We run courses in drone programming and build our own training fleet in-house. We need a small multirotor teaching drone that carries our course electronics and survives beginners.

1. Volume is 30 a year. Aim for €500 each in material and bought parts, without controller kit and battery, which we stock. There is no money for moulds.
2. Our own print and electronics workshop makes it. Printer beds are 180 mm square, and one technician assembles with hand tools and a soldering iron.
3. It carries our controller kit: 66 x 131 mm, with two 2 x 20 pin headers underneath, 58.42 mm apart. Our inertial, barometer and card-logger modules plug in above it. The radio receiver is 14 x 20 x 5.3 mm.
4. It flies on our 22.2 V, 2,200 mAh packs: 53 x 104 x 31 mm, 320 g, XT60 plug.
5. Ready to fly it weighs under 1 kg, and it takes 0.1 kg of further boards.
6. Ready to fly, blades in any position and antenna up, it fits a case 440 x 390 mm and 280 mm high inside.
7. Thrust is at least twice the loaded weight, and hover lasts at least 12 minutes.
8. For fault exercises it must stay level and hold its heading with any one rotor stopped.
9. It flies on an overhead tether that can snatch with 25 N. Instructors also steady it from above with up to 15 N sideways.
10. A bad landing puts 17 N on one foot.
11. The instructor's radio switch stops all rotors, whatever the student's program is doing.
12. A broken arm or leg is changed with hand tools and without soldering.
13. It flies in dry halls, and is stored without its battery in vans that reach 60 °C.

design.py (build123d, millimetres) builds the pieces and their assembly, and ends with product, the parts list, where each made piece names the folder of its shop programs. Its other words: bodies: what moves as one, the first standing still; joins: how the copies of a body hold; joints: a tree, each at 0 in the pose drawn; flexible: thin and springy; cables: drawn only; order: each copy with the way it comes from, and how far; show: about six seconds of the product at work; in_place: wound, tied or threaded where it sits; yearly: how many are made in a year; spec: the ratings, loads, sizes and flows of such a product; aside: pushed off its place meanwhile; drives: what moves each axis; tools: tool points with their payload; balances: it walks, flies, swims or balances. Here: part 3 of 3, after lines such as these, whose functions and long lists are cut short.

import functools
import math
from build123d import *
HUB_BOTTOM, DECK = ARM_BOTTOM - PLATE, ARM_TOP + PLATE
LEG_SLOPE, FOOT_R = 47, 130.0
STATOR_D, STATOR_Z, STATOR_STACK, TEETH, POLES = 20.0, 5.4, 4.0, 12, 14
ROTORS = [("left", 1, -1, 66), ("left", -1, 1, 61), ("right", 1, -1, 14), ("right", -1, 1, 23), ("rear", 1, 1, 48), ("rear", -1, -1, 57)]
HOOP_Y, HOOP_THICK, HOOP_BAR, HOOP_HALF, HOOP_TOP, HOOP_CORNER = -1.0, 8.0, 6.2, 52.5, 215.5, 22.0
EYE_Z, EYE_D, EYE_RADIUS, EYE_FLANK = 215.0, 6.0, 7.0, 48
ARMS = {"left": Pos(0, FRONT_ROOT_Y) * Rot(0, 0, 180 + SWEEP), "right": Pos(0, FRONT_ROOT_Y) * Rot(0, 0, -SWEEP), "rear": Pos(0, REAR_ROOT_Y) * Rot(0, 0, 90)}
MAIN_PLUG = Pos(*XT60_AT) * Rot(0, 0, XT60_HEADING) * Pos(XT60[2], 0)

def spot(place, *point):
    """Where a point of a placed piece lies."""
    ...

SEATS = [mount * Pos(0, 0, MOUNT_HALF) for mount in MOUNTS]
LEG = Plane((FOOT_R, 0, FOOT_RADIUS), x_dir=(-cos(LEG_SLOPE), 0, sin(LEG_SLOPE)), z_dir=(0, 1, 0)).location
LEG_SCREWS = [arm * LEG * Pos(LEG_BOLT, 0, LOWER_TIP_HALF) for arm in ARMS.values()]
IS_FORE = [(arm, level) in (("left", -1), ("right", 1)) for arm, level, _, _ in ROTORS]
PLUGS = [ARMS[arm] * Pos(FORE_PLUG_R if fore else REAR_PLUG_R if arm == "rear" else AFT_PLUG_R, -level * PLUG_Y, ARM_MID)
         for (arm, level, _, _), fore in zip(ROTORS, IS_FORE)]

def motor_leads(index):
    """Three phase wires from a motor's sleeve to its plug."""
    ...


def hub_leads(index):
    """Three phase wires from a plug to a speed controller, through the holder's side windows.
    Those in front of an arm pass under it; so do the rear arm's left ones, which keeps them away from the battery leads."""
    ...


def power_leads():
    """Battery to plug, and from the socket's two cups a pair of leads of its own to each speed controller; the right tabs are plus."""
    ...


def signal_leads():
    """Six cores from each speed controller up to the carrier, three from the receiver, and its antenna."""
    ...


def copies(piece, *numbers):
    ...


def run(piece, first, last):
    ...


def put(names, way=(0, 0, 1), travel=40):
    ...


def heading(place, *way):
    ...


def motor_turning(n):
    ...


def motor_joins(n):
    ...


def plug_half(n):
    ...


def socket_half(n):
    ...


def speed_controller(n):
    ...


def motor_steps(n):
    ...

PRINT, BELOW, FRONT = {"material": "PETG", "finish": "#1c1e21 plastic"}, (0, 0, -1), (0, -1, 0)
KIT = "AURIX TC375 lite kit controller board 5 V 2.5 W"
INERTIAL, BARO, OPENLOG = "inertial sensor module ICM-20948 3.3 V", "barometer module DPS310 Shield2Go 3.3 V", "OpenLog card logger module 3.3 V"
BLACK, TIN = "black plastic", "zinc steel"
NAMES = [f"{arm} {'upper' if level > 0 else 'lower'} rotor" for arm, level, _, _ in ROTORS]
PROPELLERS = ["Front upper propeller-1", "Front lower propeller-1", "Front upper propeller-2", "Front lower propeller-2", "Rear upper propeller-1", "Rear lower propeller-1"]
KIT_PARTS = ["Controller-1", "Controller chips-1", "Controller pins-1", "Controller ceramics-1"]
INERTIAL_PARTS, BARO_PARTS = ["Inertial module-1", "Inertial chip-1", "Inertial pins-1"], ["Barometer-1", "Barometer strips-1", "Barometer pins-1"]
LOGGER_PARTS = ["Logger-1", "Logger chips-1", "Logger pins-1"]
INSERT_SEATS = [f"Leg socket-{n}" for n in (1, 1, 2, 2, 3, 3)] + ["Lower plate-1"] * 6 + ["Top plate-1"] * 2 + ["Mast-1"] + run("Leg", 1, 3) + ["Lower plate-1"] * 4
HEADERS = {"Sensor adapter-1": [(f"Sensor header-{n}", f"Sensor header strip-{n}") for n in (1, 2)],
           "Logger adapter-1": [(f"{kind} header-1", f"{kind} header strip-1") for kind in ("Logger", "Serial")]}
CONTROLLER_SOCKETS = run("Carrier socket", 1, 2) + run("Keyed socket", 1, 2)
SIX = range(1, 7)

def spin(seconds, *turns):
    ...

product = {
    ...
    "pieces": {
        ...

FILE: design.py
        "Logger header strip": {"bought": "pin header 1 x 9, 2.54 mm", "material": "PBT-GF30", "finish": BLACK, "grams": 0.2},
        "Serial header": {"bought": "pin header 1 x 8, 2.54 mm, short tails", "material": "brass C260", "finish": TIN, "grams": 0.3},
        "Serial header strip": {"bought": "pin header 1 x 8, 2.54 mm, short tails", "material": "PBT-GF30", "finish": BLACK, "grams": 0.2},
        "Controller": {"bought": KIT, "material": "FR4", "finish": "#0f5c50 plastic", "grams": 29},
        "Controller chips": {"bought": KIT, "material": "PBT-GF30", "finish": "#202428 plastic", "grams": 14},
        "Controller pins": {"bought": KIT, "material": "brass C260", "finish": TIN, "grams": 10},
        "Controller ceramics": {"bought": KIT, "finish": "#b8925a plastic", "grams": 0.2},
        "Inertial module": {"bought": INERTIAL, "material": "FR4", "finish": "#0f5c50 plastic", "grams": 0.7},
        "Inertial chip": {"bought": INERTIAL, "material": "PBT-GF30", "finish": BLACK, "grams": 0.4},
        "Inertial pins": {"bought": INERTIAL, "material": "brass C260", "finish": TIN, "grams": 0.6},
        "Barometer": {"bought": BARO, "material": "FR4", "finish": "#a82c3c plastic", "grams": 1.7},
        "Barometer strips": {"bought": BARO, "material": "PBT-GF30", "finish": BLACK, "grams": 0.6},
        "Barometer pins": {"bought": BARO, "material": "brass C260", "finish": TIN, "grams": 0.8},
        "Logger": {"bought": OPENLOG, "material": "FR4", "finish": "#c02834 plastic", "grams": 0.9},
        "Logger chips": {"bought": OPENLOG, "material": "PBT-GF30", "finish": BLACK, "grams": 1.0},
        "Logger pins": {"bought": OPENLOG, "material": "brass C260", "finish": TIN, "grams": 0.3},
        "Receiver": {"bought": "radio receiver FS-A8S 2.4 GHz 5 V 0.2 W with failsafe", "finish": BLACK, "grams": 1.5},
    },
    "bodies": {"frame": ["Lower plate-1"],
               **{name: [*motor_turning(n), prop, *copies("Propeller screw", 2 * n - 1, 2 * n)] for n, name, prop in zip(SIX, NAMES, PROPELLERS)}},
    "joints": [{"name": name, "type": "hinge", "on": "frame", "moves": name, "at": list(spot(seat, 0, 0, STATOR_Z)), "axis": [0, 0, 1]} for name, seat in zip(NAMES, SEATS)],
    # 1700 rpm/V is 0.0056 N m an ampere: 8 A rated, 15 A peak. Hover with payload asks 0.015 N m at 13,000 rpm; the limit of 22,000 rpm asks 0.041 and gives 5 N
    "drives": [{"joint": name, "by": [f"Motor stator-{n}", f"Motor magnets-{n}"], "rated": 0.045, "peak": 0.08, "speed": 132000, "brake": False} for n, name in zip(SIX, NAMES)],
    "tools": [{"on": "Top plate-1", "at": [0, 0, DECK], "payload_kg": 0.1}],
    "balances": True,
    "joins": [
        # the inserts are knurled and melted in
        *[[f"Insert-{n}", seat, "press"] for n, seat in enumerate(INSERT_SEATS, 1)],
        # a winding is wound on its stator and varnished, and the sleeved leads are soldered to it
        *[join for n in SIX for join in motor_joins(n)],
        # plugs and pins hold by their spring contacts, signal plugs by a latch too, and the sheaths snap on
        *[join for n in SIX for join in ([f"Motor plug-{n}", f"Motor socket-{n}", "press"], [f"Plug sheath-{2 * n - 1}", f"Motor plug-{n}", "press"],
                                         [f"Plug sheath-{2 * n}", f"Motor socket-{n}", "press"], [f"Arm tie-{n}", f"Arm-{(n + 1) // 2}", "tie"],
                                         [f"Arm tie-{n}", (plug_half if IS_FORE[n - 1] else socket_half)(n)[0], "tie"])],
        *[[f"{part}-{n}", f"Speed controller-{n}", "solder"] for n in (1, 2) for part in ("Speed controller pads", "Speed controller socket")],
        ["Capacitor-1", "Speed controller pads-2", "solder"], ["Capacitor bed-1", "Capacitor-1", "glue"], ["Capacitor bed-1", "Speed controller-2", "glue"],
        ["Socket tie-1", "Battery holder-1", "tie"], ["Socket tie-1", "Battery socket-1", "tie"],
        *[[plug, socket, "press"] for plug, socket in zip(run("Signal plug", 1, 4) + ["Radio plug-1", "Battery plug-1"],
                                                          run("Speed controller socket", 1, 2) + run("Signal socket", 1, 2) + ["Radio socket-1", "Battery socket-1"])],
        *[[part, "Carrier-1", "solder"] for part in CONTROLLER_SOCKETS + run("Signal socket", 1, 2) + ["Radio socket-1"]],
        *[[part, unit[0], "solder"] for unit in (KIT_PARTS, INERTIAL_PARTS, BARO_PARTS, LOGGER_PARTS) for part in unit[1:]],
        *[["Controller pins-1", socket, "press"] for socket in CONTROLLER_SOCKETS],
        *[join for adapter, headers in HEADERS.items() for pins, strip in headers for join in (
            [pins, adapter, "solder"], [strip, pins, "press"], [pins, "Controller chips-1", "press"])],
        *[join for n in (1, 2) for join in ([f"Sensor socket-{n}", "Sensor adapter-1", "solder"], ["Inertial pins-1", f"Sensor socket-{n}", "press"])],
        ["Logger socket-1", "Logger adapter-1", "solder"], ["Logger pins-1", "Logger socket-1", "press"], ["Barometer pins-1", "Controller chips-1", "press"],
        ["Foam block-1", "Logger adapter-1", "glue"], ["Grip pad-1", "Battery holder-1", "glue"],
        # the strap is sewn to one bar of its buckle, drawn tight round the other and closed by hook and loop
        ["Battery strap-1", "Battery holder-1", "tie"], ["Battery strap-1", "Battery-1", "tie"],
        ["Receiver tie-1", "Mast-1", "tie"], ["Receiver tie-1", "Receiver-1", "tie"],
    ],

    # Rails: 22.2 V from the pack (99 A), 7 A in hover, 31 A at full thrust and 60 A at most, by 12 AWG leads to the XT60, and from there by 14 AWG
    #   to the upper speed controller (40 A at most) and by 16 AWG to the lower one (20 A at most) and the capacitor;
    #   5.3 V 0.7 A from the carrier's regulator, which draws on the pack through the signal lead and a 1 A fuse, for receiver and buzzer,
    #   and 5 V behind a diode for the controller, whose USB supply therefore never reaches the motors' rail;
    #   3.3 V 0.02 A on the carrier for its monitor and throttle gate; 3.3 V 0.1 A from the controller for inertial module, barometer and logger.
    # Motors: the four front ones on the upper speed controller, the two rear ones on the lower, each by three 20 AWG wires and an MR30 (15 A peak).
    #   The speed controllers are set to 22,000 rpm and to 10 A a motor from the pack; a winding's 15 A flows in a run-up, at two thirds duty or less.
    #   That holds a pair's thrust to 8.4 N, and an arm to 14 MPa. They stop a fouled rotor; the motors' rail still needs a fuse.
    #   There are no brakes or encoders: the speed controllers commutate and brake without sensors.
    # Signals: six cores (pack voltage, ground, four throttles) from each speed controller to the carrier, which uses ground and two throttles
    #   of the lower one; three from the receiver. These leads and the pack's seven-core balance lead are each drawn as one cord
    # Pack: a flight pack has no protection board, and the speed controllers' low-voltage cut-off is switched off. The carrier's monitor is to sound
    #   its buzzer from 3.5 V a cell, with a fifth of the charge left, and below that to refuse to arm.
    # Stop, still without circuit or program: the monitor is to read the radio itself, and to shut the gate in all six throttle lines at the arming switch or on failsafe, whatever
    #   the controller's program does. The XT60 is pulled once the rotors stand, and cuts the motors' rail.
    "cables": [*[wire for k in range(6) for wire in (*motor_leads(k), *hub_leads(k))], *power_leads(), *signal_leads()],
    "order": [
        {"put": ["Lower plate-1"]}, put(run("Insert", 7, 10) + run("Insert", 19, 22), BELOW), put(run("Insert", 11, 12), FRONT),
        put(run("Stack screw", 1, 4)), put(run("Arm", 1, 3)),
        {"group": "deck", "steps": [{"put": ["Top plate-1"]}, put(run("Insert", 13, 14)), put(run("Spacer", 1, 4)), put(run("Spacer screw", 1, 4), BELOW),
                                    put(["Hoop-1"], (0, 1, 0), 80), put(run("Washer", 19, 20), travel=20), put(run("Hoop screw", 1, 2), travel=20)]},
        put(["@deck"]),
        *[step for n in (1, 2, 3) for step in ({"group": f"socket {n}", "steps": [{"put": [f"Leg socket-{n}"]}, put(run("Insert", 2 * n - 1, 2 * n))]}, put([f"@socket {n}"], BELOW))],
        put(run("Washer", 1, 6)), put(run("Arm screw", 1, 6)),
        # both speed controllers are wired on the bench, with their pads in the open, and come with the motor sockets and the battery socket on their leads
        {"group": "lower board", "steps": [{"put": speed_controller(2)}, put(["Capacitor-1"], BELOW), {"put": ["Capacitor bed-1"], "in_place": "poured"}]},
        put(run("Stack damper", 1, 4), BELOW), put(speed_controller(1), BELOW), put(run("Stack damper", 5, 8), BELOW), put(["@lower board"], BELOW),
        put(run("Lock nut", 10, 13), BELOW), put(run("Signal plug", 1, 2), FRONT),
        *[put(socket_half(n), heading(PLUGS[n - 1], 0, -ROTORS[n - 1][1], 0), 20) for n in SIX], put(["Battery socket-1"], heading(MAIN_PLUG, 0, 1, 0)),
        *[step for n in SIX for step in (motor_steps(n), put([f"@drive {n}"], heading(SEATS[n - 1], 0, 0, 1)))],
        put(run("Washer", 7, 15)), put(run("Mount screw", 1, 9)), put(run("Lock nut", 1, 9), BELOW),
        {"group": "mast", "steps": [{"put": ["Mast-1"]}, put(["Insert-15"], BELOW), put(["Receiver-1"], FRONT), {"put": ["Receiver tie-1"], "in_place": "tied"}]},
        put(["@mast"], travel=130), put(["Mast washer-1"], BELOW, 10), put(["Mast screw-1"], BELOW, 17),
        # the holder's windows are open at the top, and pass over the leads
        {**put(["Battery holder-1"], BELOW, 50), "aside": {"Battery socket-1": [round(v, 2) for v in heading(MAIN_PLUG, 0, 3, 0)]}},
        put(run("Holder screw", 1, 4), BELOW), put(["Grip pad-1"], BELOW), {"put": ["Socket tie-1"], "in_place": "tied"},
        *[step for n, arm, screw in zip((1, 2, 3), ARMS.values(), LEG_SCREWS) for step in (
            {"group": f"leg {n}", "steps": [{"put": [f"Leg-{n}"]}, put([f"Insert-{15 + n}"], heading(screw, 0, 0, -1))]},
            put([f"@leg {n}"], heading(arm * LEG, -1, 0, 0), 30), put([f"Washer-{15 + n}"], heading(screw, 0, 0, 1), 8), put([f"Leg screw-{n}"], heading(screw, 0, 0, 1), 17))],
        {"group": "carrier", "steps": [{"put": ["Carrier-1"]}, put(run("Signal socket", 1, 2) + ["Radio socket-1"]), put(CONTROLLER_SOCKETS)]},
        {"put": ["@carrier"], "path": [[0, 0, 15], [0, -150, 0]]}, put(run("Carrier screw", 1, 4), travel=20),
        put(run("Signal plug", 3, 4), FRONT), {"put": ["Radio plug-1"], "path": [[0, 6, 0], [0, 0, 120]]},
        {"group": "sensor shield", "steps": [{"put": ["Sensor adapter-1"]}, *[put(list(header), BELOW) for header in HEADERS["Sensor adapter-1"]],
                                             put(run("Sensor socket", 1, 2)), put(INERTIAL_PARTS)]},
        {"group": "logger shield", "steps": [{"put": ["Logger adapter-1"]}, *[put(list(header), BELOW) for header in HEADERS["Logger adapter-1"]],
                                             put(["Logger socket-1"]), put(["Foam block-1"]), put(LOGGER_PARTS)]},
        # the shields are pressed on while the controller lies on the bench, so that they never lever on its headers
        {"group": "computer", "steps": [{"put": KIT_PARTS}, put(["@sensor shield"]), put(["@logger shield"]), put(BARO_PARTS)]},
        {"put": ["@computer"], "path": [[0, 0, 12], [0, -150, 0]]},
        *[{"put": plug_half(n), "path": [[round(v, 3) for v in heading(PLUGS[n - 1], *move)] for move in ((5, 0, 0), (0, -20 * ROTORS[n - 1][1], 0))]} for n in SIX],
        {"put": run("Arm tie", 1, 6), "in_place": "tied"},
        *[step for n, prop in zip(SIX, PROPELLERS) for step in (put([prop], heading(SEATS[n - 1], 0, 0, 1), 10),
                                                                 put(copies("Propeller screw", 2 * n - 1, 2 * n), heading(SEATS[n - 1], 0, 0, 1), 15))],
        put(["Battery-1"], BELOW), put(["Balance plug-1"], BELOW), put(["Strap buckle-1"], BELOW), {"put": ["Battery strap-1"], "in_place": "threaded"},
        {"put": ["Battery plug-1"], "path": [[round(v, 3) for v in heading(MAIN_PLUG, *move)] for move in ((10, 0, 0), (0, 40, 0))]},
    ],
    "show": [spin(1.5, 1, 1, 1, 1, 1, 1), spin(1.5, 4, 4, 4, 4, 4, 4), spin(1, 7, 7, 6, 6, 6.5, 6.5), spin(1, 9, 9, 8, 8, 9.5, 9.5), spin(1, 12, 11, 11, 10, 11, 12)],
    "spec": {
        "grams": 850,
        "volts": 22.2,
        # the 12 N that an arm is sized for (the three are alike); the craft on its tether at 3 g; a hand that tilts it by the hoop; twice its weight on one foot
        "loads": [{"on": "Mount half-1", "newtons": 12, "way": [0, 0, 1], "at": list(SEATS[0].position)},
                  {"on": "Hoop-1", "newtons": 25, "way": [0, 0, 1], "at": [0, HOOP_Y, EYE_Z]},
                  {"on": "Hoop-1", "newtons": 15, "way": [0, 1, 0], "at": [0, HOOP_Y, EYE_Z]},
                  {"on": "Leg-1", "newtons": 17, "way": [0, 0, 1], "at": list(spot(ARMS["left"], FOOT_R, 0, 0))}],
    },
}
